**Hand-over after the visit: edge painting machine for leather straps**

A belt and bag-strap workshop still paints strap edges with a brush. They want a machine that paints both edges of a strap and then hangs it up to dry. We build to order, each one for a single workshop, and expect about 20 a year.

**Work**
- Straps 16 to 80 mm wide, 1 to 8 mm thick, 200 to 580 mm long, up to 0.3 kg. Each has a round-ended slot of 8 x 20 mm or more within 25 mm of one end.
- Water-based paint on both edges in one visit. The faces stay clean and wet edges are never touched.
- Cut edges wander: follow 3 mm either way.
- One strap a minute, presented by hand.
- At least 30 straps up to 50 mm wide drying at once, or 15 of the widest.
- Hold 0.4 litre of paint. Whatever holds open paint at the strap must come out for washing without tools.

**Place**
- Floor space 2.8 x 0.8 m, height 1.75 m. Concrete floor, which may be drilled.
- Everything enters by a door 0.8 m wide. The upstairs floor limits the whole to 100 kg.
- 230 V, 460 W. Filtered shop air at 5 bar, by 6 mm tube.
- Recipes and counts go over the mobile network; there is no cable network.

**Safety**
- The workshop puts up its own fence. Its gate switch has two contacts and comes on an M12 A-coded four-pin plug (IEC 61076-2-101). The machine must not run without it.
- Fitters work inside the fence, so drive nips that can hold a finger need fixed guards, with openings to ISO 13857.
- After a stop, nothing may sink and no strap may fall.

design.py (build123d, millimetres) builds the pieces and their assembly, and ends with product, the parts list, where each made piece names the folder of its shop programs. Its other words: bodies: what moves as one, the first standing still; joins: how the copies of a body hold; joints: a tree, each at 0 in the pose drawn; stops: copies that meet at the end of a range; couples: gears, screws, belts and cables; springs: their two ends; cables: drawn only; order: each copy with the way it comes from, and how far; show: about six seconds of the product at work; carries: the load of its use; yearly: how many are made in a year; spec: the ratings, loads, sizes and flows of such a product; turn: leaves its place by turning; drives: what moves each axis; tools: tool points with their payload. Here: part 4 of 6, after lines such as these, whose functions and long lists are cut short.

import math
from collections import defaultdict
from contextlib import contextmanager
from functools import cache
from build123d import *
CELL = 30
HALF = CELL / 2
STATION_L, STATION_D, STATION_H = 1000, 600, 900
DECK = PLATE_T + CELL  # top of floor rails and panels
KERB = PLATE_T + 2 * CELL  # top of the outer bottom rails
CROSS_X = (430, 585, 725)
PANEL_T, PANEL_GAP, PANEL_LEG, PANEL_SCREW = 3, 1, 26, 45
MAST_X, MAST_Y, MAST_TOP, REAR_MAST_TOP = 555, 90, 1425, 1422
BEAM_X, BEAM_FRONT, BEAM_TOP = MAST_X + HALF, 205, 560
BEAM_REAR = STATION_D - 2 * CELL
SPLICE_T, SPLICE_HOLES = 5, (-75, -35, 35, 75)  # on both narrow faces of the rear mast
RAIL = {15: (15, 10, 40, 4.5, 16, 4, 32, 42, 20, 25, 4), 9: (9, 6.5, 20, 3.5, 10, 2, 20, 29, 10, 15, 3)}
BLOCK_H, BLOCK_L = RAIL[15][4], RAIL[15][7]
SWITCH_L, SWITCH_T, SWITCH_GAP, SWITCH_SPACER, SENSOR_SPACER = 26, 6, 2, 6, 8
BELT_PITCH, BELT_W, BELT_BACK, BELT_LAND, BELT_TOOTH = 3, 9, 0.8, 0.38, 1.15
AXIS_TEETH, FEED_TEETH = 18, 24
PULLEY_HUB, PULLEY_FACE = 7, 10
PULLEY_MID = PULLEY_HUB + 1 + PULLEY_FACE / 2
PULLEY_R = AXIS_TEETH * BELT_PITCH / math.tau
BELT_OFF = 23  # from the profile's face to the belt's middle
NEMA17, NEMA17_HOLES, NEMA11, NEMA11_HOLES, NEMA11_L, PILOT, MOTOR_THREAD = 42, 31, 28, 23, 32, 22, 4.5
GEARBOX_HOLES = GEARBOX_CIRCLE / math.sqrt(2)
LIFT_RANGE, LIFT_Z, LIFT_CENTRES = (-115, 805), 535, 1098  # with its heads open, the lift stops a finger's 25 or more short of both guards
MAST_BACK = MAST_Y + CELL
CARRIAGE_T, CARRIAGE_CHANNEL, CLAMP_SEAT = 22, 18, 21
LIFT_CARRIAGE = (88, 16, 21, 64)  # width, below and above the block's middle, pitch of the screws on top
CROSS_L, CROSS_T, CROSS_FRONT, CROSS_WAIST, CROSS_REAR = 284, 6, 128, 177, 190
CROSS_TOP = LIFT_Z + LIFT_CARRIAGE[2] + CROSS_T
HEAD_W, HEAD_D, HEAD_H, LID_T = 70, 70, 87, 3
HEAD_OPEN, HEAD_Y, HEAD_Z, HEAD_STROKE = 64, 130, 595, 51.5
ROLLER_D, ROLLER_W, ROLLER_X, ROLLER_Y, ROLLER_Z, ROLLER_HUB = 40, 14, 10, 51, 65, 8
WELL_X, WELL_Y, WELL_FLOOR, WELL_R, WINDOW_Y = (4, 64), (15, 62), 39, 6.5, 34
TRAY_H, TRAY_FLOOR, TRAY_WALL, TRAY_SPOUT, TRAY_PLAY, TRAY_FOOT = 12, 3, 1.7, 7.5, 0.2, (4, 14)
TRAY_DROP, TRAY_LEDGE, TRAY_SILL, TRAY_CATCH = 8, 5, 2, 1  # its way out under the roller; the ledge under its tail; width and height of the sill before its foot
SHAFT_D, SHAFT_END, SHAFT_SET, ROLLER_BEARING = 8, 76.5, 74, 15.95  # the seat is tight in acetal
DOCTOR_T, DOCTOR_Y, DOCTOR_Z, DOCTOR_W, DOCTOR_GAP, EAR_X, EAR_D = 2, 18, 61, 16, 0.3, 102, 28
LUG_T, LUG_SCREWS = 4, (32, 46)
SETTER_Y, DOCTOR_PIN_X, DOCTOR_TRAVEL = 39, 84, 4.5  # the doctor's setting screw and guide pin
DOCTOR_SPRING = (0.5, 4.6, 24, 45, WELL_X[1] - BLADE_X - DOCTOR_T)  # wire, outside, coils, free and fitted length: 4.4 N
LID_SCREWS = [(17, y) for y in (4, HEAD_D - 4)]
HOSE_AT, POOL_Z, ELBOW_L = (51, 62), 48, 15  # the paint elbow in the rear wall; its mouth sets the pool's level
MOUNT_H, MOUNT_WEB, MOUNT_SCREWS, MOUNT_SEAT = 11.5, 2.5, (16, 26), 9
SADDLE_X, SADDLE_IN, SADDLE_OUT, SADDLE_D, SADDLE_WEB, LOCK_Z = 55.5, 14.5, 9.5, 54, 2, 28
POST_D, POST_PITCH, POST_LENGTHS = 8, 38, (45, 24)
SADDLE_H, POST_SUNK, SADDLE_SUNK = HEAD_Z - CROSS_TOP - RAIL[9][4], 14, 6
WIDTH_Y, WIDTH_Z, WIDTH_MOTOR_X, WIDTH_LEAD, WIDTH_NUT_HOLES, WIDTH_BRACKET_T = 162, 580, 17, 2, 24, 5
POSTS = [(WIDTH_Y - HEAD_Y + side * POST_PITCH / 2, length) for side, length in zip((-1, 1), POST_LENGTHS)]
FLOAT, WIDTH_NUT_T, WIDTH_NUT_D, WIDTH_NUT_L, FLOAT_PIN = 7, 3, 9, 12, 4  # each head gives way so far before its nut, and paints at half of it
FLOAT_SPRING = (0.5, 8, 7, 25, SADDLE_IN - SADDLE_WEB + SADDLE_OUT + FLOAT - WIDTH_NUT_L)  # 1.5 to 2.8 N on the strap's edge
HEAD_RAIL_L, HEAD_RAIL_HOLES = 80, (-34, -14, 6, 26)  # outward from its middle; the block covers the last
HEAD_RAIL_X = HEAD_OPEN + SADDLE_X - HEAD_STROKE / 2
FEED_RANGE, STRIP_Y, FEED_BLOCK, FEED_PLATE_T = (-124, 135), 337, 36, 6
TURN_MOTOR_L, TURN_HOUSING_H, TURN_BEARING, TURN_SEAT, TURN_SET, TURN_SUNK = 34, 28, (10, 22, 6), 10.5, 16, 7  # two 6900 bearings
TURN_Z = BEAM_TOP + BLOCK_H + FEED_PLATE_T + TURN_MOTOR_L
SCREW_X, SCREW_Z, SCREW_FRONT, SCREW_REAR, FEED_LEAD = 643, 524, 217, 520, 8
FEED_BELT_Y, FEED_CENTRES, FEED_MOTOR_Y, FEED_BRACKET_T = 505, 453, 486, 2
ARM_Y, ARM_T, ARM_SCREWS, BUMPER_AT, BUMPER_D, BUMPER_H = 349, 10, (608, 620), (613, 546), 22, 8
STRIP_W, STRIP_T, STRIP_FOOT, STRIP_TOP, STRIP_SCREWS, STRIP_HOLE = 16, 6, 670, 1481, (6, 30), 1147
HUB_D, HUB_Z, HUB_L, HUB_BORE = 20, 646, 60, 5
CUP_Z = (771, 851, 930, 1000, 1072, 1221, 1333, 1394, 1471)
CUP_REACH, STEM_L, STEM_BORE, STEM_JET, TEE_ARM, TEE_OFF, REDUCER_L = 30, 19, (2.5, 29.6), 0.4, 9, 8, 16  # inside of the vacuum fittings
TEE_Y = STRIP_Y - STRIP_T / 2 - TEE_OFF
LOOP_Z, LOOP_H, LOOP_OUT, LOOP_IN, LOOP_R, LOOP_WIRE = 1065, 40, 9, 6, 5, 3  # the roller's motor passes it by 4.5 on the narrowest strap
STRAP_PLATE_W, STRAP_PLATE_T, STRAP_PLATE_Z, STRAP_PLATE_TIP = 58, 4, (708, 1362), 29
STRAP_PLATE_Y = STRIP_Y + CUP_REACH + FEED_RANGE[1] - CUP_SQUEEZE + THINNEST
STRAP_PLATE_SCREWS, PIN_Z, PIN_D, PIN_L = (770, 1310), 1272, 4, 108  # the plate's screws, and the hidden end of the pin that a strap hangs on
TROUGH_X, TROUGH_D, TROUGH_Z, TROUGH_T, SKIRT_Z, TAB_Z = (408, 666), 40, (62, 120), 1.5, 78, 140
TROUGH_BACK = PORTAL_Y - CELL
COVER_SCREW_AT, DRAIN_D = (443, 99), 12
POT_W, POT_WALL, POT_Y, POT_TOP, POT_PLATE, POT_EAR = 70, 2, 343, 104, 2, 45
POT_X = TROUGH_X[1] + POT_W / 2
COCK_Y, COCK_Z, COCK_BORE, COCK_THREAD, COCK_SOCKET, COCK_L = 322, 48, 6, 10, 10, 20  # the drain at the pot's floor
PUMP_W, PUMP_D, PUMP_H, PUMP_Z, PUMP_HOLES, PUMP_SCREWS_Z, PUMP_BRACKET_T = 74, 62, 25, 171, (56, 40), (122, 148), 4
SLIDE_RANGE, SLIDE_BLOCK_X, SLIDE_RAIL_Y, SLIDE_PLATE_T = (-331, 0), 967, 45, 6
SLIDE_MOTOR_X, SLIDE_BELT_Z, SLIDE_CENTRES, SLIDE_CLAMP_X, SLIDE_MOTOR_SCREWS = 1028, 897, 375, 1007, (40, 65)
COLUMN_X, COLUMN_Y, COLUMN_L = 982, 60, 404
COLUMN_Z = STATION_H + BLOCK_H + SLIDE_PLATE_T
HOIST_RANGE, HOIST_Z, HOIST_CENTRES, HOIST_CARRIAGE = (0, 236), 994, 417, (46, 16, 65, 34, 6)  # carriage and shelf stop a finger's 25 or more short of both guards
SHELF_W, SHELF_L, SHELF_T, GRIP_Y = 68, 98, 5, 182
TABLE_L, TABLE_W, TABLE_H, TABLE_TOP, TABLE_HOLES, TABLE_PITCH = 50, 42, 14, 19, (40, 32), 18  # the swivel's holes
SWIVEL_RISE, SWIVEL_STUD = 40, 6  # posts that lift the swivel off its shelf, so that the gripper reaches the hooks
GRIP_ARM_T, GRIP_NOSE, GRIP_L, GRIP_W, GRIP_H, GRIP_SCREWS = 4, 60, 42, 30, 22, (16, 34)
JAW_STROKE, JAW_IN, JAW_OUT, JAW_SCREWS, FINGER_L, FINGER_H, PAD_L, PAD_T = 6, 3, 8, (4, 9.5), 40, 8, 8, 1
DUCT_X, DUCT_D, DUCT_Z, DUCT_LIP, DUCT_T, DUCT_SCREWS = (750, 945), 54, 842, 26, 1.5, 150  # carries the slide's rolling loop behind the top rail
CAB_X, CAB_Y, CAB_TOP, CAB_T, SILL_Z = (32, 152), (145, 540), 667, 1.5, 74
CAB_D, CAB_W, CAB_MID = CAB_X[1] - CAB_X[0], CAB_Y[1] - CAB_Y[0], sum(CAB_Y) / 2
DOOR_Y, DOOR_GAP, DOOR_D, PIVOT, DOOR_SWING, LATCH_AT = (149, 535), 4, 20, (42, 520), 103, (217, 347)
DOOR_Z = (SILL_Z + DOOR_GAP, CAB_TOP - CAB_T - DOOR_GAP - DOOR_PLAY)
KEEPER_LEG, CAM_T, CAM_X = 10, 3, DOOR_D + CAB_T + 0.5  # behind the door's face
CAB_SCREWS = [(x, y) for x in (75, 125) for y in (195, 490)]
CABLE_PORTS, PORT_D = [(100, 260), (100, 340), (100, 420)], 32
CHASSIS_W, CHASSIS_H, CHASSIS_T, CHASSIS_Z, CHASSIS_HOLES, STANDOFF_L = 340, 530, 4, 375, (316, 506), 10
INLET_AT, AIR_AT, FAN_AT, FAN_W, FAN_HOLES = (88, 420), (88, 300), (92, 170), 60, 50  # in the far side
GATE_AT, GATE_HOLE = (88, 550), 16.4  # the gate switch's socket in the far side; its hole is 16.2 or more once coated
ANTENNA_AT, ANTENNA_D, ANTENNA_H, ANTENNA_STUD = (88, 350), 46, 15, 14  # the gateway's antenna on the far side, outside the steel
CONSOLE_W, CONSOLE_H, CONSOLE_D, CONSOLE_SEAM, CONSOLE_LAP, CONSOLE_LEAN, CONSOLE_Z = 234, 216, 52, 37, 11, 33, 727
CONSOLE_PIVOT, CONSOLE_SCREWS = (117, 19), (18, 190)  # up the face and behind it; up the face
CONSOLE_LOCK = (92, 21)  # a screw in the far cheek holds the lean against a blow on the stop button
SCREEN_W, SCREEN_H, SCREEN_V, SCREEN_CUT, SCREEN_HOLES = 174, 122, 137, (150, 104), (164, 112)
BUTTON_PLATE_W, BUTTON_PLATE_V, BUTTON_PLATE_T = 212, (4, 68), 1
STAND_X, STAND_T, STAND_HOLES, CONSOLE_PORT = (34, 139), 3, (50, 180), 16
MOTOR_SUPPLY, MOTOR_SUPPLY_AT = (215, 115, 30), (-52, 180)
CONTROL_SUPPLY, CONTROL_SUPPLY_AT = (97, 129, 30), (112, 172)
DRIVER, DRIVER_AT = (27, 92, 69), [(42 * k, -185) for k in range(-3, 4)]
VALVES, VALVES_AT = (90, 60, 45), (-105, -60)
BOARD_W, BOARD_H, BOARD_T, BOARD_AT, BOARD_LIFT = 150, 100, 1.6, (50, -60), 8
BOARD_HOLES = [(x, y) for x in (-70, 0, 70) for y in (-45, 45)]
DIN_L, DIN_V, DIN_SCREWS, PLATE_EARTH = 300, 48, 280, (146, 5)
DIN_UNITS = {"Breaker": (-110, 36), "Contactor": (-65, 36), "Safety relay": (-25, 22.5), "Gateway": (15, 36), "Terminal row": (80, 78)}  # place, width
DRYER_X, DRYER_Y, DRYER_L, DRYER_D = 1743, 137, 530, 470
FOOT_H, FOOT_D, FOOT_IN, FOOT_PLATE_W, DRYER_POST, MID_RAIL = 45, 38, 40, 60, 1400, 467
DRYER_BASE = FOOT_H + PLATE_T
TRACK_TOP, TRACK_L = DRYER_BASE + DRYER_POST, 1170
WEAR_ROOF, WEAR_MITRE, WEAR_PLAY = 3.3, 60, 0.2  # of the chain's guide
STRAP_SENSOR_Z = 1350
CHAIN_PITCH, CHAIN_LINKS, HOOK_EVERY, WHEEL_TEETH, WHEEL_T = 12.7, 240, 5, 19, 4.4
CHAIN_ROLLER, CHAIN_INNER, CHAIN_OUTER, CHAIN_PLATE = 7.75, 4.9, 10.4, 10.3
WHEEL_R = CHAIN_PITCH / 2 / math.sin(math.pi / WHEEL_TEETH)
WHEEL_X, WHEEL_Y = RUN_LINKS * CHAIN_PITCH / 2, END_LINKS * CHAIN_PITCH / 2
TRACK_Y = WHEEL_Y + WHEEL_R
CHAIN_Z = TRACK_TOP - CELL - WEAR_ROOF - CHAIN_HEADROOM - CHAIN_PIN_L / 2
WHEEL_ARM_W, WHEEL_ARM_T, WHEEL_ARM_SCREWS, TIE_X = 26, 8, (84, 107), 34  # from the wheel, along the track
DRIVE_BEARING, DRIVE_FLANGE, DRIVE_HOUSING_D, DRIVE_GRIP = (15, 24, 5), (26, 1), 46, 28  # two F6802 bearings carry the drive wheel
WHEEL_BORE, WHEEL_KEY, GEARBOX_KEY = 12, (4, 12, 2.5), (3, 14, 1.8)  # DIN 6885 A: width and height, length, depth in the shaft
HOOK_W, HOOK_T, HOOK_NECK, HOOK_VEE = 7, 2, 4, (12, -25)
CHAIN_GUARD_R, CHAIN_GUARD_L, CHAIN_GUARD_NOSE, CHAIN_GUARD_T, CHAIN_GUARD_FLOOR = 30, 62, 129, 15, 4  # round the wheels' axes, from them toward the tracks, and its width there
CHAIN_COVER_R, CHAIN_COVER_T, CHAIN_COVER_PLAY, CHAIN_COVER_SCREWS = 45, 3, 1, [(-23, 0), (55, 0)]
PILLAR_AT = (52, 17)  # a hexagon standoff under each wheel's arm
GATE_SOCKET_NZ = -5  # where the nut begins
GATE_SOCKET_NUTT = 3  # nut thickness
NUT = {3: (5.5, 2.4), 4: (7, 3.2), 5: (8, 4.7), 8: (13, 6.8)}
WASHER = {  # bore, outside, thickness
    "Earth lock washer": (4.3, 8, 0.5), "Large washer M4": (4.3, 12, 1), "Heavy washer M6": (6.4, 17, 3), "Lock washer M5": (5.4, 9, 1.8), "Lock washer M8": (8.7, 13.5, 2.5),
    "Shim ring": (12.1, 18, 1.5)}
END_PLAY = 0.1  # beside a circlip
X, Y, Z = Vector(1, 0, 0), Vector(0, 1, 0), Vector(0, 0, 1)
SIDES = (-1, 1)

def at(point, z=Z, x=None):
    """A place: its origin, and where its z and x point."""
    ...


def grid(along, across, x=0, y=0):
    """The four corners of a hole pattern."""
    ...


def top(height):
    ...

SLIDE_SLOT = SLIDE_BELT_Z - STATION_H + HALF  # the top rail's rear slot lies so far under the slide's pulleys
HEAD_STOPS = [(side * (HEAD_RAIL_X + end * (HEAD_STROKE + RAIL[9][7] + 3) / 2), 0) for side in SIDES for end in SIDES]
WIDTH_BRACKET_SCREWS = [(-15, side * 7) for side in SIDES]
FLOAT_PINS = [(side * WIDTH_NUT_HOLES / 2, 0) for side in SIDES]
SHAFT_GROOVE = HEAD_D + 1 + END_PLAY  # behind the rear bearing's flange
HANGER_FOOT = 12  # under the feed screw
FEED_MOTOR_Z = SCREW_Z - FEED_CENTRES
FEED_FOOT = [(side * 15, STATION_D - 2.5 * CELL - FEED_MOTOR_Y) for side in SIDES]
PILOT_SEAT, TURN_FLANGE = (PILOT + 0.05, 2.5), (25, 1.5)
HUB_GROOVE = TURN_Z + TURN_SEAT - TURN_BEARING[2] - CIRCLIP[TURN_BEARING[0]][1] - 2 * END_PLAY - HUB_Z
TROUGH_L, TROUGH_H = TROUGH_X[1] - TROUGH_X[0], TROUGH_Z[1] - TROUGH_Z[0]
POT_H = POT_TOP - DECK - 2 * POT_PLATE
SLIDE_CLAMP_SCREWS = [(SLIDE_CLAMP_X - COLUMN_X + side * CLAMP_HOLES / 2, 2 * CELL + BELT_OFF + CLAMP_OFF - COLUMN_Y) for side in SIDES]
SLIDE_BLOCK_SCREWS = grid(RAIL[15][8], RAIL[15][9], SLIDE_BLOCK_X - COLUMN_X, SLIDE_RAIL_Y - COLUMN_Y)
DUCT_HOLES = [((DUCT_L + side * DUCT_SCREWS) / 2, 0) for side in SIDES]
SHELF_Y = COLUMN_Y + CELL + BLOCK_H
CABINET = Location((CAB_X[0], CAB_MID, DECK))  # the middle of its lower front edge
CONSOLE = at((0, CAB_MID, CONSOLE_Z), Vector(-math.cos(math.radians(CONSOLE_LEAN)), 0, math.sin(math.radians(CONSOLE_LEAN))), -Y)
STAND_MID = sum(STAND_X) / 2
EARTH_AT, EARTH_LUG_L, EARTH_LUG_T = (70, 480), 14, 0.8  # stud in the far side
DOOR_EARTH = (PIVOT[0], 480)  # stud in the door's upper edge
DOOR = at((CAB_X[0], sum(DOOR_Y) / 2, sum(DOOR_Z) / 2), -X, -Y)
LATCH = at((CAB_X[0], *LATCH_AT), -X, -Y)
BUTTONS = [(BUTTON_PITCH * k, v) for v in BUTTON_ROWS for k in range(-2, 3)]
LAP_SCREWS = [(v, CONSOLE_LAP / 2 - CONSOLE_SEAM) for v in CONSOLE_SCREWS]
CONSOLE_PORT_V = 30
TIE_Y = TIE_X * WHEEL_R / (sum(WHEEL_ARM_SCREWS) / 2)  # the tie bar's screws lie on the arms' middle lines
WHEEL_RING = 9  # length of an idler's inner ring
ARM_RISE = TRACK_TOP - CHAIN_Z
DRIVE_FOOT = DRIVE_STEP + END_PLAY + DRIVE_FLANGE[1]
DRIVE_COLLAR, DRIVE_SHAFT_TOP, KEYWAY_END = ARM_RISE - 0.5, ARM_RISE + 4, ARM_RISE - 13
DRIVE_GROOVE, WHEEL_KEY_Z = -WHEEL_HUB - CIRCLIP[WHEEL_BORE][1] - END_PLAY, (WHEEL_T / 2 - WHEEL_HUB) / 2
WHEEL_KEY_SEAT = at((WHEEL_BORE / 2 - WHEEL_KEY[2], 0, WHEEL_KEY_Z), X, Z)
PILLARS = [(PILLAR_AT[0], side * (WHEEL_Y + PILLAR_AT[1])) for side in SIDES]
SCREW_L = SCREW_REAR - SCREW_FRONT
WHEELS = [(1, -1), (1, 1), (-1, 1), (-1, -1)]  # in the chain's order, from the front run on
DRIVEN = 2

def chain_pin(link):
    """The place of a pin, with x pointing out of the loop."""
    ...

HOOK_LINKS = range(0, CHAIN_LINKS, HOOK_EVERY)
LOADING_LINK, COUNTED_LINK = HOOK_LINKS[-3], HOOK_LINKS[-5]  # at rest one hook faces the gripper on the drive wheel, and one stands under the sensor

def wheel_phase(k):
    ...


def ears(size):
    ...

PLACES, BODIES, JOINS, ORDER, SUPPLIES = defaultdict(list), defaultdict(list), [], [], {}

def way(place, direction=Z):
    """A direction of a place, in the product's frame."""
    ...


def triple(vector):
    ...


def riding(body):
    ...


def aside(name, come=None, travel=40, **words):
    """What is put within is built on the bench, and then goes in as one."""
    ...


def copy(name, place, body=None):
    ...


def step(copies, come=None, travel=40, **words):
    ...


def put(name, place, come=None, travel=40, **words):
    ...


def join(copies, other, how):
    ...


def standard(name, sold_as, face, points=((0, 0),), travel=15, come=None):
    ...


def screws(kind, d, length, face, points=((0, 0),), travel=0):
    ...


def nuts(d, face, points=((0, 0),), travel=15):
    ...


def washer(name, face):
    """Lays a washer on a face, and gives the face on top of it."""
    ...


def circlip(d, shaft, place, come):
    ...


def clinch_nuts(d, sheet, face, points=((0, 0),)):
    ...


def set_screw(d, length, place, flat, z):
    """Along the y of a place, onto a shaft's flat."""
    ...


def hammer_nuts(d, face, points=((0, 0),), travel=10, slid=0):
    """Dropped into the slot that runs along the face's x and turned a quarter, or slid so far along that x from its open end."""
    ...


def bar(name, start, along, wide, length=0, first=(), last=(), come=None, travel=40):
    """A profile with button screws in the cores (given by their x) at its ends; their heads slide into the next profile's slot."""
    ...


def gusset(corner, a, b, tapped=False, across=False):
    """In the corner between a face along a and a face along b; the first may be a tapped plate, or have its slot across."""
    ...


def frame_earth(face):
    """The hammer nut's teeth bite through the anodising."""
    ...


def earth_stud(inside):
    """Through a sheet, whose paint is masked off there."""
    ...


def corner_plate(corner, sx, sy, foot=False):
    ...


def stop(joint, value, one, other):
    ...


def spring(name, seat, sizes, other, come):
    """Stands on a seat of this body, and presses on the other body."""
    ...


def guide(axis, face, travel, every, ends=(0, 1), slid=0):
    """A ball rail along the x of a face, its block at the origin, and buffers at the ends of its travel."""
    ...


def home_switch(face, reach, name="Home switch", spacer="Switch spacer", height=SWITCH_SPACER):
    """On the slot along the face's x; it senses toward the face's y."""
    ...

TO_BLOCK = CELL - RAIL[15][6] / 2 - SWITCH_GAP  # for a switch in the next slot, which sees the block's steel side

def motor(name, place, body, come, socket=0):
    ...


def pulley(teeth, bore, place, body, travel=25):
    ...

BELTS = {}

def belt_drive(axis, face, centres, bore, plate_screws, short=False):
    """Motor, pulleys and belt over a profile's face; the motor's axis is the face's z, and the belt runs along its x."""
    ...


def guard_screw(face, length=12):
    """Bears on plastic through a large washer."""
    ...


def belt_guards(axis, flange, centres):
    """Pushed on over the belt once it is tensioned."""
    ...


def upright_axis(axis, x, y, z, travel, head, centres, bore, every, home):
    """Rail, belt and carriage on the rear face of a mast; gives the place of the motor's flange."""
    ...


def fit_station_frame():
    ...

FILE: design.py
def fit_masts():
    front = MAST_Y - CELL
    seat = at((MAST_X - CELL, front - HALF, DECK))
    hammer_nuts(6, seat, travel=50)
    bar("Mast packer", (MAST_X - 3 * HALF, front - HALF, DECK + HALF), X, Y, come=Z)
    screws("Button", 6, 40, washer("Heavy washer M6", seat * top(CELL)))
    for z in (KERB, STATION_H):
        gusset((MAST_X, front, z), -Y, Z, across=True)
    bar("Rear mast", (MAST_X, STATION_D - CELL, STATION_H), Z, Y, come=Z)
    for side in SIDES:
        face, points = at((MAST_X, STATION_D - CELL + side * CELL, STATION_H - HALF), Y * side, Z), [(x, 0) for x in SPLICE_HOLES]
        hammer_nuts(6, face, points)
        put("Splice plate", face, Y * side)
        screws("Button", 6, 12, face * top(SPLICE_T), points)
    frame_earth(at((CROSS_X[1] + HALF, 250, DECK - HALF), X))


def fit_strap_plate():
    mast, points = at((MAST_X, BEAM_REAR, 0), -Y, Z), [(z, 0) for z in STRAP_PLATE_SCREWS]
    hammer_nuts(4, mast, points)
    step([copy("Plate spacer", mast * Pos(*p)) for p in points], -Y)
    hammer_nuts(4, mast, [(PIN_Z, 0)])
    with aside("hanging pin", -Y, 15):  # locked to the mast by its nut, and borne by the plate
        root, thickness = mast * Pos(PIN_Z, 0), WASHER["Large washer M4"][2]
        put("Hanging pin", root * top(-7))
        nuts(4, root * at((0, 0, thickness + NUT[4][1]), -Z))
        washer("Large washer M4", root * at((0, 0, thickness), -Z))
    put("Strap plate", at((MAST_X, STRAP_PLATE_Y + STRAP_PLATE_T, STRAP_PLATE_Z[0]), -Y), -Y, 80)
    screws("Sunk", 4, 45, mast * top(BEAM_REAR - STRAP_PLATE_Y), points)


def dowels(d, length, face, points=((0, 0),)):
    return standard(f"Dowel {d}x{length}", f"ISO2338 {d}x{length}", face, points, 20)


def bearing(name, place, body, seat, come):
    outer, _ = step([copy(f"{name} outer ring", place), copy(f"{name} inner ring", place, body)], come, 12)
    join([outer], seat, "press")


def fit_feed():
    guide("feed", at((MAST_X, STRIP_Y + FEED_BLOCK, BEAM_TOP), Z, Y), FEED_RANGE, 2, (1,), BEAM_REAR - BEAM_FRONT + 10)
    home_switch(at((MAST_X + CELL, STRIP_Y + FEED_BLOCK + FEED_RANGE[1], BEAM_TOP), Z, Y), TO_BLOCK)
    under, hangers = at((BEAM_X, 0, BEAM_TOP - CELL), -Z, Y), grid(SCREW_L + ARM_T, CELL, SCREW_FRONT + SCREW_L / 2)
    hammer_nuts(5, under, hangers)

    def on_screw(y, x=X):
        return at((SCREW_X, y, SCREW_Z), -Y, x)

    with aside("feed screw", X, 60):
        with riding("feed screw"):
            put("Feed screw", on_screw(SCREW_REAR, Z))
            place = on_screw(FEED_BELT_Y + PULLEY_MID, Z)
            put(f"Pulley {FEED_TEETH} bore 8", place, Y)
            set_screw(3, 4, place, 3.5, PULLEY_HUB / 2)
        with riding("feed"), aside("nut arm", -Y, ARM_Y - SCREW_FRONT + 25):
            put("Nut arm", on_screw(ARM_Y + ARM_T))
            put("Feed nut", on_screw(ARM_Y), -Y, 15)
            screws("Cap", 3, 12, on_screw(ARM_Y - 3.5), [(0, side * 8) for side in SIDES])
            bumper = put("Bumper", at((BUMPER_AT[0], ARM_Y, BUMPER_AT[1]), -Y), -Y, 12)
        for name, y, seat, out in (("Front hanger", SCREW_FRONT, SCREW_FRONT, -Y), ("Rear hanger", SCREW_REAR + ARM_T, SCREW_REAR + 5, Y)):
            with aside(name.lower(), out, 15):
                bearing("Feed bearing", on_screw(seat), "feed screw", put(name, on_screw(y)), -out)
    stop("feed", FEED_RANGE[0], bumper, "Front hanger-1")
    foot, flange = Location((SCREW_X, FEED_MOTOR_Y, DECK)), at((SCREW_X, FEED_MOTOR_Y, FEED_MOTOR_Z), Y, Z)
    hammer_nuts(5, foot, FEED_FOOT, 60)
    with aside("feed drive", Z, 60):
        put("Feed motor bracket", foot)
        motor("Feed", flange, "feed pulley", -Y, 180)
        screws("Button", 3, 6, flange * top(FEED_BRACKET_T), grid(NEMA17_HOLES, NEMA17_HOLES))
        pulley(FEED_TEETH, 5, flange * top(FEED_BELT_Y - FEED_MOTOR_Y - PULLEY_MID), "feed pulley")
    screws("Button", 5, 10, foot * top(FEED_BRACKET_T), FEED_FOOT, 60)
    put("Feed belt", flange * top(FEED_BELT_Y - FEED_MOTOR_Y), in_place="wound")  # slipped over the rear hanger before that is screwed up
    screws("Cap", 5, 25, under * top(BEAM_TOP - CELL - SCREW_Z + HANGER_FOOT), hangers)
    plate = Location((MAST_X, STRIP_Y, BEAM_TOP + BLOCK_H))
    with riding("feed"):
        with aside("turn drive", Z, 40):
            put("Feed plate", plate)
            motor("Turn", plate * top(FEED_PLATE_T + TURN_MOTOR_L), "strip", Z, 90)
            screws("Sunk", 3, 10, plate * at((0, 0, 0), -Z), grid(NEMA17_HOLES, NEMA17_HOLES))
        screws("Cap", 3, 10, plate * top(FEED_PLATE_T), grid(RAIL[15][9], RAIL[15][8], 0, FEED_BLOCK))
        screws("Cap", 4, 12, top(BEAM_TOP + BLOCK_H + FEED_PLATE_T), [(x, ARM_Y + ARM_T / 2) for x in ARM_SCREWS])


def fit_turn_spindle():
    flange, hub, (journal, _, width) = Location((MAST_X, STRIP_Y, TURN_Z)), Location((MAST_X, STRIP_Y, HUB_Z)), TURN_BEARING
    with aside("turn spindle", Z, 30):
        housing = put("Turn housing", flange)
        bearing("Turn bearing", flange * top(TURN_SEAT - width), "strip", housing, -Z)
        bearing("Strip bearing", flange * at((0, 0, TURN_HOUSING_H + TURN_FLANGE[1]), -Z), "strip", housing, Z)  # its flange carries the weight
        with riding("strip"):
            circlip(journal, put("Strip hub", hub, Z, 30), hub * top(HUB_GROOVE + END_PLAY), -Z)
    screws("Cap", 3, 25, flange * top(TURN_HOUSING_H - TURN_SUNK), grid(NEMA17_HOLES, NEMA17_HOLES))
    with riding("strip"):
        screws("Set", 2.5, 3, flange * at((0, journal / 2, TURN_SET), Y), travel=NEMA17 / 2)


def fit_strip():
    front = at((MAST_X, STRIP_Y - STRIP_T / 2, 0), -Y)
    with aside("suction strip", -Y, 40):
        strip = put("Strip", at((MAST_X, STRIP_Y, STRIP_FOOT), -Y))
        join([put("Strip loop", at((MAST_X - STRIP_W / 2, STRIP_Y, LOOP_Z), -Y), -X, 10)], strip, "glue")
        seats = [at((MAST_X, STRIP_Y + STRIP_T / 2, z), Y) for z in CUP_Z]
        stems = step([copy("Cup stem", seat) for seat in seats], Y, 15)
        tees = step([copy("Cup tee", front * Pos(0, z)) for z in CUP_Z], -Y, 10)
        join([put("Tee plug", Location((MAST_X, TEE_Y, CUP_Z[-1] + TEE_ARM)), Z, 10)], tees[-1], "press")  # gripped by the fitting's collet
        join([put("Tube reducer", Location((MAST_X, TEE_Y, CUP_Z[0] - TEE_ARM)), -Z, 10)], tees[0], "press")
        for cup, stem in zip(step([copy("Suction cup", seat * top(STEM_L)) for seat in seats], Y, 10), stems):
            join([cup], stem, "press")
    screws("Button", 4, 12, front, [(0, STRIP_FOOT + z) for z in STRIP_SCREWS])


def fit_crosspiece():
    deck, flange = Location((MAST_X, WIDTH_Y, CROSS_TOP)), at((MAST_X + WIDTH_MOTOR_X, WIDTH_Y, WIDTH_Z), -X)
    saddles = {name: at((MAST_X + side * (HEAD_OPEN + SADDLE_X), WIDTH_Y, HEAD_Z), Z, X * side) for side, name in zip(SIDES, ("left", "right"))}
    plate = put("Crosspiece", deck * top(-CROSS_T), path=[[0, 0, 150], [0, 40, 0]])
    screws("Sunk", 4, 12, top(CROSS_TOP), [(MAST_X + side * LIFT_CARRIAGE[3] / 2, MAST_BACK + BLOCK_H + CARRIAGE_T / 2) for side in SIDES])
    pins = dowels(3, 14, deck * top(-CROSS_T), HEAD_STOPS)
    join(pins, plate, "press")
    for side, name, (inner, outer) in zip(SIDES, saddles, (pins[:2], pins[2:])):
        rail = deck * at((side * HEAD_RAIL_X, 0, 0), Z, X * side)
        runner = step([copy("Head rail", rail), copy("Head block", deck * Pos(side * (HEAD_OPEN + SADDLE_X), 0), f"{name} head")], Z, 15)[1]
        screws("Cap", 3, 8, rail * top(RAIL[9][1] - RAIL[9][3]), [(k, 0) for k in HEAD_RAIL_HOLES[:3]])
        stop(f"{name} head", 0, runner, outer)
        stop(f"{name} head", HEAD_STROKE, runner, inner)
    with aside("width drive", Z, 60):
        step([copy("Width motor", flange * Rot(0, 0, -90)), copy("Width screw", flange, "width screw")])
        put("Width bracket", deck * Pos(WIDTH_MOTOR_X, 0), -X, 170)
        screws("Cap", 2.5, 8, flange * top(WIDTH_BRACKET_T), grid(NEMA11_HOLES, NEMA11_HOLES))
        for side, (name, place) in zip(SIDES, saddles.items()):
            with riding(f"{name} head"), aside(f"{name} saddle", X * side, 45):
                saddle, outer = put("Saddle", place), place * at((SADDLE_OUT, 0, WIDTH_Z - HEAD_Z), X)
                for y, length in POSTS:
                    join(dowels(POST_D, length, Location((place.position.X, HEAD_Y + y, HEAD_Z - POST_SUNK))), saddle, "press")
                spring("Float spring", outer * top(SADDLE_WEB - SADDLE_IN - SADDLE_OUT), FLOAT_SPRING, f"{name} nut", X * side)
                with riding(f"{name} nut"):
                    nut = put(f"{name.capitalize()} width nut", outer * top(FLOAT), X * side, 15)
                pin, _ = step([copy("Shoulder screw", outer * Pos(*p)) for p in FLOAT_PINS], X * side, 20)
                stop(f"{name} float", 0, pin, nut)
                stop(f"{name} float", FLOAT, saddle, nut)
    screws("Cap", 3, 8, deck * Pos(WIDTH_MOTOR_X, 0, 3), WIDTH_BRACKET_SCREWS)
    for name, place in saddles.items():
        with riding(f"{name} head"):
            screws("Cap", 3, 20, place * top(-SADDLE_SUNK), grid(RAIL[9][8], RAIL[9][9]))


def fit_head(side, name):
    def spot(x, y, z):
        return MAST_X + side * (HEAD_OPEN + x), HEAD_Y + y, HEAD_Z + z

    def on_axle(y, along):
        return at(spot(ROLLER_X, y, ROLLER_Z), along, X * -along.Y)

    roller, out = f"{name} roller", X * side
    with aside(f"{name} head", Z, 45):
        body = put(f"{name.capitalize()} head body", Location(spot(0, 0, 0)))
        bearing("Roller bearing", on_axle(-1, Y), roller, body, -Y)
        bearing("Roller bearing", on_axle(HEAD_D + 1, -Y), roller, body, Y)
        elbow = at(spot(HOSE_AT[0], WELL_Y[1], HOSE_AT[1]), Y)
        put("Paint elbow", elbow, path=[[0, -ELBOW_L - 1, 0], [0, 0, 45]])
        put("Ring nut M8", elbow * top(HEAD_D - WELL_Y[1]), Y, 10)
        with riding(roller):
            wheel = on_axle(ROLLER_Y + ROLLER_W / 2, -Y)
            put("Roller", wheel, Z, 50)
            circlip(SHAFT_D, put("Roller shaft", on_axle(0, Y), -Y, SHAFT_END + 5), on_axle(SHAFT_GROOVE, Y), Y)
            set_screw(3, 4, wheel, SHAFT_D / 2, ROLLER_W + ROLLER_HUB / 2)
        mount, flange = at(spot(ROLLER_X, HEAD_D, ROLLER_Z), Y, out), on_axle(HEAD_D + MOUNT_H, -Y)
        with aside(f"{name} roller drive", Y, 15):
            put("Roller motor mount", mount)
            step([*(copy(part, flange * Rot(0, 0, 90)) for part in ("Roller gearbox", "Roller motor")), copy("Roller motor shaft", flange, roller)], Y, 15)
            screws("Cap", 1.6, 4, flange * top(MOUNT_WEB), [(0, k * 4.5) for k in SIDES])
        screws("Cap", 3, 16, mount * top(MOUNT_SEAT), [(x, 0) for x in MOUNT_SCREWS])
        with riding(roller):
            set_screw(2.5, 3, on_axle(0, Y), 1, SHAFT_SET)
        level = at(spot(0, 0, DOCTOR_Z), Z * side, out)
        with aside(f"{name} doctor lug", out):
            lug = put("Doctor lug", level)
            join(dowels(3, 6, at(spot(DOCTOR_PIN_X, DOCTOR_Y - 0.5, DOCTOR_Z), Y)), lug, "press")
        outer = level * at((HEAD_W + LUG_T, 0, 0), X)
        screws("Button", 3, 10, outer, [(y, 0) for y in LUG_SCREWS])
        put("Doctor", level, path=[[0, -1.7, 0], [0, 0, 40]])
        spring("Doctor spring", at(spot(WELL_X[1], SETTER_Y, DOCTOR_Z), -out), DOCTOR_SPRING, f"{name} head", Z)
        screws("Cap", 3, 45, outer, [(SETTER_Y, 0)])
        put("Doctor knob", at(spot(EAR_X, DOCTOR_Y - DOCTOR_T / 2, DOCTOR_Z), -Y), -Y, 12)
        lid = at(spot(0, 0, HEAD_H + LID_T / 2), Z * side, out)
        put("Head lid", lid, Z, 15)
        screws("Button", 3, 10, top(HEAD_Z + HEAD_H + LID_T), [spot(x, y, 0)[:2] for x, y in LID_SCREWS])
    put("Thumb screw", at(spot(SADDLE_X, POSTS[0][0] - POST_D / 2 - 10, LOCK_Z), -Y), -Y, 12)
    way_out = [Z * (TRAY_CATCH + TRAY_PLAY), -out * (TRAY_SILL + TRAY_FOOT[0] + 2 * TRAY_PLAY), -Z * (TRAY_DROP + TRAY_CATCH), -out * HEAD_W]
    join([put("Tray", at(spot(0, (WINDOW_Y + WELL_Y[1]) / 2, WELL_FLOOR), Z, out), path=[triple(move) for move in way_out])], body, "rests")


DRAIN = at((POT_X - POT_W / 2, COCK_Y, COCK_Z), -X, -Y)


def fit_paint_supply():
    trough, pot = Location((TROUGH_X[0], TROUGH_BACK, TROUGH_Z[0])), Location((POT_X, POT_Y, DECK))
    tab, ear = at((CROSS_X[0], TROUGH_BACK, TAB_Z), -Y, Z), at((CROSS_X[2], POT_Y - POT_EAR, DECK), Z, Y)
    front = Vector(COVER_SCREW_AT[0], TROUGH_BACK - TROUGH_D, COVER_SCREW_AT[1])
    hammer_nuts(5, tab)
    hammer_nuts(5, ear)
    with aside("trough and pot", path=[[0, -40, 0], [0, 0, 80]]):  # TIG welded, tight all round
        base, wall = put("Pot base", pot), put("Pot", pot * top(POT_PLATE), Z)
        join([base, put("Drain socket", DRAIN, -X, 15)], wall, "weld")
        with aside("trough", -X, 20):
            channel = put("Trough", trough)
            ends = [put("Trough end", trough * at((0, 0, 0), X), -X), put("Trough outlet", trough * at((TROUGH_L - TROUGH_T, 0, 0), X), X)]
            join(ends, channel, "weld")
        join(ends[1:], wall, "weld")
        clinch_nuts(6, channel, at(front + Y * TROUGH_T, Y))
        step([copy("Drain cock", DRAIN * top(COCK_SOCKET)), copy("Drain lever", DRAIN * top(COCK_SOCKET), "drain")], -X, 15)
    screws("Button", 5, 10, tab * top(TROUGH_T))
    screws("Button", 5, 10, ear * top(POT_PLATE))
    put("Trough cover", trough, -Y, 45)
    put("Cover screw", at(front - Y * TROUGH_T, -Y), -Y, 15)
    post, points, shelf = at((CROSS_X[2], TROUGH_BACK, 0), -Y, Z), [(z, 0) for z in PUMP_SCREWS_Z], Location((POT_X, POT_Y, PUMP_Z))
    hammer_nuts(5, post, points)
    put("Pump bracket", shelf, Z)
    screws("Button", 5, 10, post * top(PUMP_BRACKET_T), points)
    step([copy("Pump", shelf), copy("Pump column", shelf)], Z, 135)
    screws("Cap", 4, 20, shelf * top(PUMP_H - 9), grid(*PUMP_HOLES))
    join([put("Pot top", pot * top(POT_PLATE + POT_H), -Y, POT_W + 5)], wall, "rests")


GRIP_Z = HOIST_Z + HOIST_CARRIAGE[2] + SHELF_T + SWIVEL_RISE + TABLE_TOP + GRIP_ARM_T + GRIP_H / 2

def fit_transfer():
    guide("slide", Location((SLIDE_BLOCK_X, SLIDE_RAIL_Y, STATION_H)), SLIDE_RANGE, 2)
    home_switch(Location((SLIDE_BLOCK_X + 5, HALF, STATION_H)), TO_BLOCK)
    slot = at((DUCT_X[0], 2 * CELL, STATION_H - HALF), Y)
    hammer_nuts(5, slot, DUCT_HOLES)
    put("Cable duct", Location((DUCT_X[0], 2 * CELL, DUCT_Z)), Y)
    screws("Button", 5, 10, slot * top(DUCT_T), DUCT_HOLES)
    foot, clamp = Location((COLUMN_X, COLUMN_Y, COLUMN_Z)), Location((SLIDE_CLAMP_X, 2 * CELL + BELT_OFF, SLIDE_BELT_Z + PULLEY_R + BELT_BACK))
    with riding("slide"):
        put("Slide plate", foot * top(-SLIDE_PLATE_T), Z)
        screws("Sunk", 3, 10, foot, SLIDE_BLOCK_SCREWS)
        bar("Column", foot.position, Z, Y, come=Z)
        screws("Button", 8, 20, foot * at((0, HALF, -SLIDE_PLATE_T), -Z))
        gusset(foot.position - Y * CELL, -Y, Z, tapped=True)
        gusset(foot.position + Vector(-HALF, HALF, 0), -X, Z, tapped=True)
    belt_drive("slide", at((SLIDE_MOTOR_X, 2 * CELL, SLIDE_BELT_Z), Y, -X), SLIDE_CENTRES, 5, [(x, -SLIDE_SLOT) for x in SLIDE_MOTOR_SCREWS], True)
    with riding("slide"):
        put("Belt anchor", clamp, Y)
        BELTS["slide"]["clamp"] = put("Belt clamp", clamp, Y, 20)
        screws("Cap", 3, 20, foot, SLIDE_CLAMP_SCREWS)
        hoist_flange = upright_axis("hoist", COLUMN_X, COLUMN_Y + CELL, HOIST_Z, HOIST_RANGE, COLUMN_Z + COLUMN_L, HOIST_CENTRES, 5, 2, HOIST_CARRIAGE[2])
        belt_guards("hoist", hoist_flange, HOIST_CENTRES)
    shelf = Location((COLUMN_X, SHELF_Y, HOIST_Z + HOIST_CARRIAGE[2]))
    seat = at((COLUMN_X, GRIP_Y, shelf.position.Z + SHELF_T), Z, -X)
    table = seat * top(SWIVEL_RISE)
    with riding("hoist"):
        put("Shelf", shelf, Y)
        screws("Sunk", 4, 12, shelf * top(SHELF_T), [(side * HOIST_CARRIAGE[3] / 2, CARRIAGE_T / 2) for side in SIDES])
        step([copy("Swivel post", seat * Pos(*p)) for p in grid(*TABLE_HOLES)], Z, 15)
        step([copy("Swivel body", table), copy("Swivel table", table, "swivel")], Z)
        screws("Cap", 3, 16, table * top(TABLE_H - 3), grid(*TABLE_HOLES))
    nose = at((COLUMN_X - GRIP_NOSE, GRIP_Y, GRIP_Z), Z, -X)
    jaws = {"front jaw": nose, "rear jaw": nose * Rot(180, 0, 0)}
    with riding("swivel"):
        put("Gripper arm", table * top(TABLE_TOP), Z)
        screws("Sunk", 3, 8, table * top(TABLE_TOP + GRIP_ARM_T), [(side * TABLE_PITCH / 2, 0) for side in SIDES])
        case, *moving = step([copy("Gripper", nose), *(copy("Jaw", place, name) for name, place in jaws.items())], Z)
        screws("Cap", 3, 20, nose * top(GRIP_H / 2 - 6), [(-x, 0) for x in GRIP_SCREWS])
    for jaw, (name, place) in zip(moving, jaws.items()):
        with riding(name):
            with aside(f"{name} finger", way(place, Y), 15):
                finger = put("Finger", place)
                join([put("Finger pad", place * at((FINGER_L, 1.1, 0), -Y), -way(place, Y), 10)], finger, "glue")
            screws("Cap", 2.5, 8, place * at((0, JAW_OUT + 3, 0), Y), [(x, 0) for x in JAW_SCREWS])
        for end in (0, JAW_STROKE):
            stop(name, end, jaw, case)


CHASSIS = at((CAB_X[1] - STANDOFF_L - CHASSIS_T, CAB_MID, CHASSIS_Z), -X, -Y)


def standoffs(d, length, sheet, face, points):
    join(standard(f"Standoff M{d}x{length}", f"STANDOFF M{d}x{length}", face, points, length + 2, -way(face)), sheet, "press")  # clinched: the sheet flows into a groove under the head


def fit_chassis():
    plate = put("Chassis", CHASSIS)
    standoffs(3, BOARD_LIFT + CHASSIS_T, plate, CHASSIS * Pos(*BOARD_AT, -CHASSIS_T), BOARD_HOLES)
    put("Controller board", CHASSIS * Pos(*BOARD_AT, BOARD_LIFT), -X)
    screws("Button", 3, 6, CHASSIS * Pos(*BOARD_AT, BOARD_LIFT + BOARD_T), BOARD_HOLES)
    put("DIN rail", CHASSIS * Pos(0, DIN_V), -X)
    screws("Button", 4, 6, CHASSIS * top(1), [(side * DIN_SCREWS / 2, DIN_V) for side in SIDES])
    for name, (u, _) in DIN_UNITS.items():
        join([put(name, CHASSIS * Pos(u, DIN_V), -Y, DIN_L)], "DIN rail-1", "clamp")
    earth = washer("Earth lock washer", CHASSIS * Pos(*PLATE_EARTH))
    put("Earth lug", earth, -X, 15)
    screws("Button", 4, 6, earth * top(EARTH_LUG_T))
    for name, size, places in (("Motor supply", MOTOR_SUPPLY, [MOTOR_SUPPLY_AT]), ("Control supply", CONTROL_SUPPLY, [CONTROL_SUPPLY_AT]), ("Valve island", VALVES, [VALVES_AT]), ("Stepper driver", DRIVER, DRIVER_AT)):
        step([copy(name, CHASSIS * Pos(*p)) for p in places], -X)
        screws("Button", 4, 6, CHASSIS * top(2), [(x + u, y + v) for x, y in places for u, v in ears(size)])


def fit_door():
    put("Door", DOOR)
    earth_stud(at((*DOOR_EARTH, DOOR_Z[1] - CAB_T), -Z, -Y))
    step([copy("Latch boss", LATCH), copy("Latch handle", LATCH, "latch")], -X)
    screws("Button", 4, 8, LATCH * at((0, 0, -CAB_T), -Z), [(0, side * 19) for side in SIDES])
    with riding("latch"):
        put("Latch cam", LATCH * top(-CAM_X - CAM_T), X, 10)
        screws("Button", 6, 10, LATCH * at((0, 0, -CAM_X - CAM_T), -Z))


def fit_cabinet():
    shell = put("Cabinet shell", CABINET)  # stitch welded
    keeper = put("Latch keeper", Location((CAB_X[0] + DOOR_D + CAB_T, CAB_Y[0] + CAB_T, LATCH_AT[1])), Y)
    floor, lid = put("Cabinet floor", CABINET, -Z), put("Cabinet top", Location((CAB_X[0], CAB_MID, CAB_TOP)), Z)
    join([keeper, floor, lid], shell, "weld")
    clinch_nuts(5, floor, top(DECK + CAB_T), CAB_SCREWS)
    clinch_nuts(6, floor, top(SILL_Z), [PIVOT])
    clinch_nuts(6, lid, at((*PIVOT, CAB_TOP - CAB_T), -Z))
    clinch_nuts(5, lid, at((STAND_MID, CAB_MID, CAB_TOP - CAB_T), -Z), grid(*STAND_HOLES))
    standoffs(5, STANDOFF_L, shell, CHASSIS * top(-CHASSIS_T - STANDOFF_L), grid(*CHASSIS_HOLES))
    step([copy("Cable gland", Location((*p, DECK + CAB_T))) for p in CABLE_PORTS], path=[[0, 0, 45], [-CAB_D, 0, 0]])
    step([copy("Ring nut M32", at((*p, DECK), -Z)) for p in CABLE_PORTS], -Z, 10)
    put("Console grommet", Location((STAND_MID, CAB_MID, CAB_TOP)), Z, 10)

    def outside(point):
        return at((point[0], CAB_Y[1], point[1]), Y, -X)

    def inside(point):
        return at((point[0], CAB_Y[1] - CAB_T, point[1]), -Y)

    with aside("mounting plate", -X, 130):
        fit_chassis()
    screws("Button", 5, 10, CHASSIS, grid(*CHASSIS_HOLES))
    put("Inlet", outside(INLET_AT), Y, 45)
    screws("Button", 3, 8, outside(INLET_AT) * top(3), [(side * 20, 0) for side in SIDES])
    nuts(3, inside(INLET_AT), [(side * 20, 0) for side in SIDES], 45)
    put("Air inlet", outside(AIR_AT), Y, 20)
    put("Ring nut M12", inside(AIR_AT), -Y, 20)
    put("Antenna", outside(ANTENNA_AT), Y, 20)
    put("Ring nut M12", inside(ANTENNA_AT), -Y, 20)
    barrel, insert, contacts = step([copy(f"Gate socket {part}", outside(GATE_AT)) for part in ("shell", "insert", "contacts")], Y, 25)
    join([barrel, contacts], insert, "press")  # as sold
    put("Gate socket nut", outside(GATE_AT) * top(-CAB_T - GATE_SOCKET_NZ - GATE_SOCKET_NUTT), -Y, 25)
    earth_stud(inside(EARTH_AT))
    put("Fan", inside(FAN_AT), -Y, 20)
    screws("Button", 4, 20, outside(FAN_AT), grid(FAN_HOLES, FAN_HOLES))
    nuts(4, inside(FAN_AT) * top(15), grid(FAN_HOLES, FAN_HOLES))
    hooked_in = {"at": [CAB_X[0] + DOOR_D + CAB_T, DOOR_Y[0], SILL_Z], "axis": [0, 0, 1], "angle": 3.4}  # latch side first
    with riding("door"), aside("door", turn=hooked_in, path=[[-0.5, 10, 0], [-50, 0, 0]]):
        fit_door()
    put("Pivot screw", Location((*PIVOT, CAB_TOP)), Z, 15)
    put("Pivot screw", at((*PIVOT, SILL_Z - CAB_T), -Z), -Z, 45)


def fit_console():
    out, behind = way(CONSOLE), CONSOLE * at((0, 0, -CAB_T), -Z, -X)
    sides = [CONSOLE * at((side * CONSOLE_W / 2, 0, 0), X * side) for side in SIDES]
    put("Console stand", Location((STAND_MID, CAB_MID, CAB_TOP)), Z)
    screws("Button", 5, 10, top(CAB_TOP + STAND_T), grid(*STAND_HOLES, STAND_MID, CAB_MID))
    with aside("console", Z, 140):
        shell, screen = put("Console", CONSOLE * Pos(0, CONSOLE_H / 2)), CONSOLE * Pos(0, SCREEN_V)
        for side in SIDES:
            clinch_nuts(6, shell, CONSOLE * at((side * (CONSOLE_W / 2 - CAB_T), CONSOLE_PIVOT[0], -CONSOLE_PIVOT[1]), X * -side))
        clinch_nuts(5, shell, CONSOLE * at((CAB_T - CONSOLE_W / 2, CONSOLE_LOCK[0], -CONSOLE_LOCK[1]), X))
        case, *fronts = step([copy(name, screen) for name in ("Touch screen", "Screen keypad", "Screen glass")], out)
        join(fronts, case, "glue")
        screws("Button", 3, 6, behind, grid(*SCREEN_HOLES, 0, SCREEN_V))
        put("Button plate", CONSOLE, out, 10)
        for p, kind in zip(BUTTONS, ("Selector", "Selector", "Green", "Red", "Yellow", "Stop button", *["Selector"] * 4)):
            switch, *cap = step([copy(name, CONSOLE * Pos(*p, BUTTON_PLATE_T)) for name in ([kind] if kind[0] == "S" else [f"{kind} button", f"{kind} cap"])], out)
            join(cap, switch, "press")  # the cap has 2 of travel in its bought switch
        step([copy("Ring nut M16", behind * Pos(*p)) for p in BUTTONS], -out, 30)
        back = CONSOLE * at((0, 0, -CONSOLE_D), -Z, -X)
        with aside("console back", -out, 20):
            cover = put("Console back", back * Pos(0, CONSOLE_H / 2))
            for side in SIDES:
                clinch_nuts(3, cover, CONSOLE * at((side * (CONSOLE_W / 2 - 2 * CAB_T), 0, 0), X * -side), [(v, -side * z) for v, z in LAP_SCREWS])
        put("Console grommet", back * Pos(0, CONSOLE_PORT_V), -out, 10)
        for side, face in zip(SIDES, sides):
            screws("Button", 3, 6, face, [(v, side * z) for v, z in LAP_SCREWS])
    for side, face in zip(SIDES, sides):
        screws("Button", 6, 10, face * top(STAND_T), [(CONSOLE_PIVOT[0], -side * CONSOLE_PIVOT[1])])
    screws("Button", 5, 10, sides[0] * top(STAND_T), [CONSOLE_LOCK])


DRYER = Vector(DRYER_X, DRYER_Y, 0)
LOOP = Location(DRYER + Z * CHAIN_Z)


def fit_dryer_stand():
    reach_x, reach_y = DRYER_L / 2 - CELL, DRYER_D / 2 - CELL
    levels = (DRYER_BASE + CELL, DRYER_BASE + CELL + MID_RAIL)

    def side_frame(sx):
        middle = DRYER + X * sx * (reach_x + HALF)
        beam = put("Dryer rail", at(middle + Vector(0, -DRYER_D / 2, TRACK_TOP + HALF), Y))
        for sy in SIDES:
            join([put("End cap", at(middle + Vector(0, sy * DRYER_D / 2, TRACK_TOP + HALF), Y * sy), Y * sy, 12)], beam, "press")
            bar("Dryer post", middle + Vector(0, sy * (reach_y + HALF), DRYER_BASE), Z, X, come=Y * sy)
            gusset(middle + Vector(0, sy * reach_y, TRACK_TOP), Y * -sy, -Z)
            for z in levels:
                if sy < 0:
                    bar("Dryer side rail", middle + Vector(0, -reach_y, z - HALF), Y, X, come=Y)
                gusset(middle + Vector(0, sy * reach_y, z), Y * -sy, Z)

    for sx in SIDES:
        if sx < 0:
            side_frame(sx)
        else:
            with aside("far side of the stand", X, 40):
                side_frame(sx)
        for sy in SIDES:
            for z in levels:
                if sx < 0:
                    bar("Dryer rail", DRYER + Vector(-reach_x, sy * (reach_y + HALF), z - HALF), X, Y, come=X)
                gusset(DRYER + Vector(sx * reach_x, sy * (reach_y + HALF), z), X * -sx, Z)
    frame_earth(at(DRYER + Vector(45 - reach_x, DRYER_D / 2, DRYER_BASE + HALF), Y))
    for sx, sy in WHEELS:
        corner_plate(DRYER + Vector(sx * DRYER_L / 2, sy * DRYER_D / 2, DRYER_BASE), -sx, -sy, True)
        foot = at(DRYER + Vector(sx * (DRYER_L / 2 - FOOT_IN), sy * (DRYER_D / 2 - FOOT_IN)), Z, X * -sx if sx == sy else Y * -sy)
        with aside(f"foot {len(PLACES['Foot']) + 1}", -Z, 25):
            step([copy("Foot", foot), copy("Foot pad", foot)])
            nuts(8, foot * top(FOOT_H - NUT[8][1]), travel=30)


def fit_drive_spindle(centre, wheel):
    with aside("drive spindle", -Z, 30):
        housing = put("Drive housing", centre * top(DRIVE_FOOT))
        bearing("Drive bearing", centre * top(DRIVE_FOOT - DRIVE_FLANGE[1]), "chain", housing, -Z)
        bearing("Drive bearing", centre * at((0, 0, DRIVE_COLLAR), -Z), "chain", housing, Z)
        with riding("chain"):
            put("Drive shaft", wheel, Z, 60)
    screws("Cap", 3, 40, centre * at((0, 0, ARM_RISE - DRIVE_GRIP), -Z), grid(GEARBOX_HOLES, GEARBOX_HOLES))


def fit_drive_wheel(wheel):
    with riding("chain"):
        put("Shim ring", wheel * top(WHEEL_T / 2), -Z, 25)
        put("Wheel key", wheel * WHEEL_KEY_SEAT, way(wheel, X), 10)
        put("Drive wheel", wheel, -Z, 25)
        circlip(WHEEL_BORE, "Drive shaft-1", wheel * top(DRIVE_GROOVE + END_PLAY), -Z)


def fit_idler_wheel(centre, wheel):
    """Stacked on its screw, and then put up through the cover."""
    body, ring_seat = f"chain idler {len(PLACES['Idler wheel']) + 1}", centre * top(-WHEEL_RING / 2)
    head = ring_seat * top(-WASHER["Lock washer M8"][2])
    with aside(body, -Z, 60):
        screws("Cap", 8, 55, head * at((0, 0, 0), -Z))
        put("Lock washer M8", head, Z, 60)
        step([copy("Wheel ring", ring_seat), copy("Idler wheel", wheel, body)], Z, 60)
        put("Wheel spacer", centre * top(WHEEL_RING / 2), Z, 60)


def fit_conveyor():
    for sy in SIDES:
        start = DRYER + Vector(-TRACK_L / 2, sy * TRACK_Y, TRACK_TOP - HALF)
        put("Track", at(start, X), -Z)
        for sx in SIDES:
            gusset(DRYER + Vector(sx * (DRYER_L / 2 - HALF), sy * (TRACK_Y + HALF), TRACK_TOP), -Z, Y * sy, across=True)
        with aside(f"chain guide {len(PLACES['Track'])}", X, TRACK_L + CELL):
            put("Wear strip", at(start - Z * HALF, X, Z))
            put("Guide sleeve", at(start + Vector(TRACK_L / 2, 0, -HALF)), Z, 15)
        screws("Sunk", 3, 25, at(start + Vector(TRACK_L / 2, 0, -HALF - WEAR_ROOF), -Z))
    home_switch(at(DRYER + Vector(chain_pin(COUNTED_LINK).position.X, TRACK_Y + HALF, TRACK_TOP - HALF), Y), HALF, "Hook sensor", "Sensor spacer", SENSOR_SPACER)  # counts the hooks by their free legs
    # A second sensor looks at the front run. It halts the chain until a dry strap that has come so far is taken off, so the hooks pass the transfer empty
    home_switch(at(DRYER + Vector(CELL - DRYER_L / 2, HALF - DRYER_D / 2, STRAP_SENSOR_Z), X, -Z), 22, "Hook sensor", "Sensor spacer", SENSOR_SPACER)
    centres = [LOOP * Pos(sx * WHEEL_X, sy * WHEEL_Y) for sx, sy in WHEELS]
    wheels = [centre * Rot(0, 0, wheel_phase(k)) for k, centre in enumerate(centres)]
    ends = [LOOP * at((sx * WHEEL_X, 0, 0), Z, X * -sx) for sx in SIDES]
    for k, ((sx, sy), centre, wheel) in enumerate(zip(WHEELS, centres, wheels)):
        face, points = centre * top(ARM_RISE), [(-sx * x, sy * WHEEL_R) for x in WHEEL_ARM_SCREWS]
        arm = face * at((0, 0, WHEEL_ARM_T / 2), Z * (-sx * sy), X * -sx)
        hammer_nuts(6, face, points)
        with aside(f"wheel arm {k + 1}", Z, 70):
            if k == DRIVEN:
                put("Drive arm", arm)
                flange = at((0, 0, ARM_RISE + WHEEL_ARM_T), -Z)
                step([copy("Chain motor", centre * flange), copy("Chain motor shaft", wheel * flange * Rot(0, 0, -90), "chain")], Z)
                fit_drive_spindle(centre, wheel)
            else:
                put("Idler arm", arm)
            put("Pillar", face * at((-sx * PILLAR_AT[0], sy * PILLAR_AT[1], 0), -Z), -Z, 15)
        screws("Button", 6, 16, face * top(WHEEL_ARM_T), points)
    tie = Location(DRYER + Vector(TIE_X - WHEEL_X, 0, TRACK_TOP + WHEEL_ARM_T))
    put("Tie bar", tie, Z)
    screws("Button", 5, 16, tie * top(WHEEL_ARM_T), [(0, side * (WHEEL_Y + TIE_Y)) for side in SIDES])
    for name, end in zip(("Near chain cover", "Far chain cover"), ends):  # no thread locker here: it cracks polycarbonate
        put(name, end * top(CHAIN_GUARD_T / 2), -Z, 40)
        for p in PILLARS:
            guard_screw(end * at((*p, CHAIN_GUARD_T / 2), -Z), 10)
    for k, (centre, wheel) in enumerate(zip(centres, wheels)):
        if k == DRIVEN:
            fit_drive_wheel(wheel)
        else:
            fit_idler_wheel(centre, wheel)
    put("Chain", LOOP, in_place="threaded")
    for end in ends:
        put("Chain guard", end, -Z, 30)
        for p in CHAIN_COVER_SCREWS:
            guard_screw(end * Pos(*p, CHAIN_GUARD_T / 2 + CHAIN_COVER_T))
    pins = [LOOP * chain_pin(k) * top(-CHAIN_OUTER / 2) for k in HOOK_LINKS]
    step([copy("Hook", pin) for pin in pins], -Z, 20)
    SUPPLIES["Lock nut M3"] = {"bought": "ISO10511 M3"}
    step([copy("Lock nut M3", pin * at((0, 0, -HOOK_T), -Z)) for pin in pins], -Z, 35)


with aside("station frame", Z, 50):  # on trestles
    fit_station_frame()
    with aside("cabinet", path=[[0, 0, 60], [0, -30, 0]]):
        fit_cabinet()
    screws("Button", 5, 10, at((0, 0, DECK - PANEL_T), -Z), [(x, -y) for x, y in CAB_SCREWS], 45)
fit_masts()
fit_strap_plate()
fit_feed()
with riding("feed"):
    fit_turn_spindle()
fit_paint_supply()
LIFT_FLANGE = upright_axis("lift", MAST_X, MAST_BACK, LIFT_Z, LIFT_RANGE, MAST_TOP, LIFT_CENTRES, 8, 3, LIFT_RANGE[1] + LIFT_CARRIAGE[2] - 2)
with riding("lift"):
    fit_crosspiece()
for hand, which in zip(SIDES, ("left", "right")):
    with riding(f"{which} head"):
        fit_head(hand, which)
belt_guards("lift", LIFT_FLANGE, LIFT_CENTRES)
with riding("strip"):
    fit_strip()
fit_transfer()
fit_console()
with aside("dryer stand", Z, 50):
    fit_dryer_stand()
fit_conveyor()
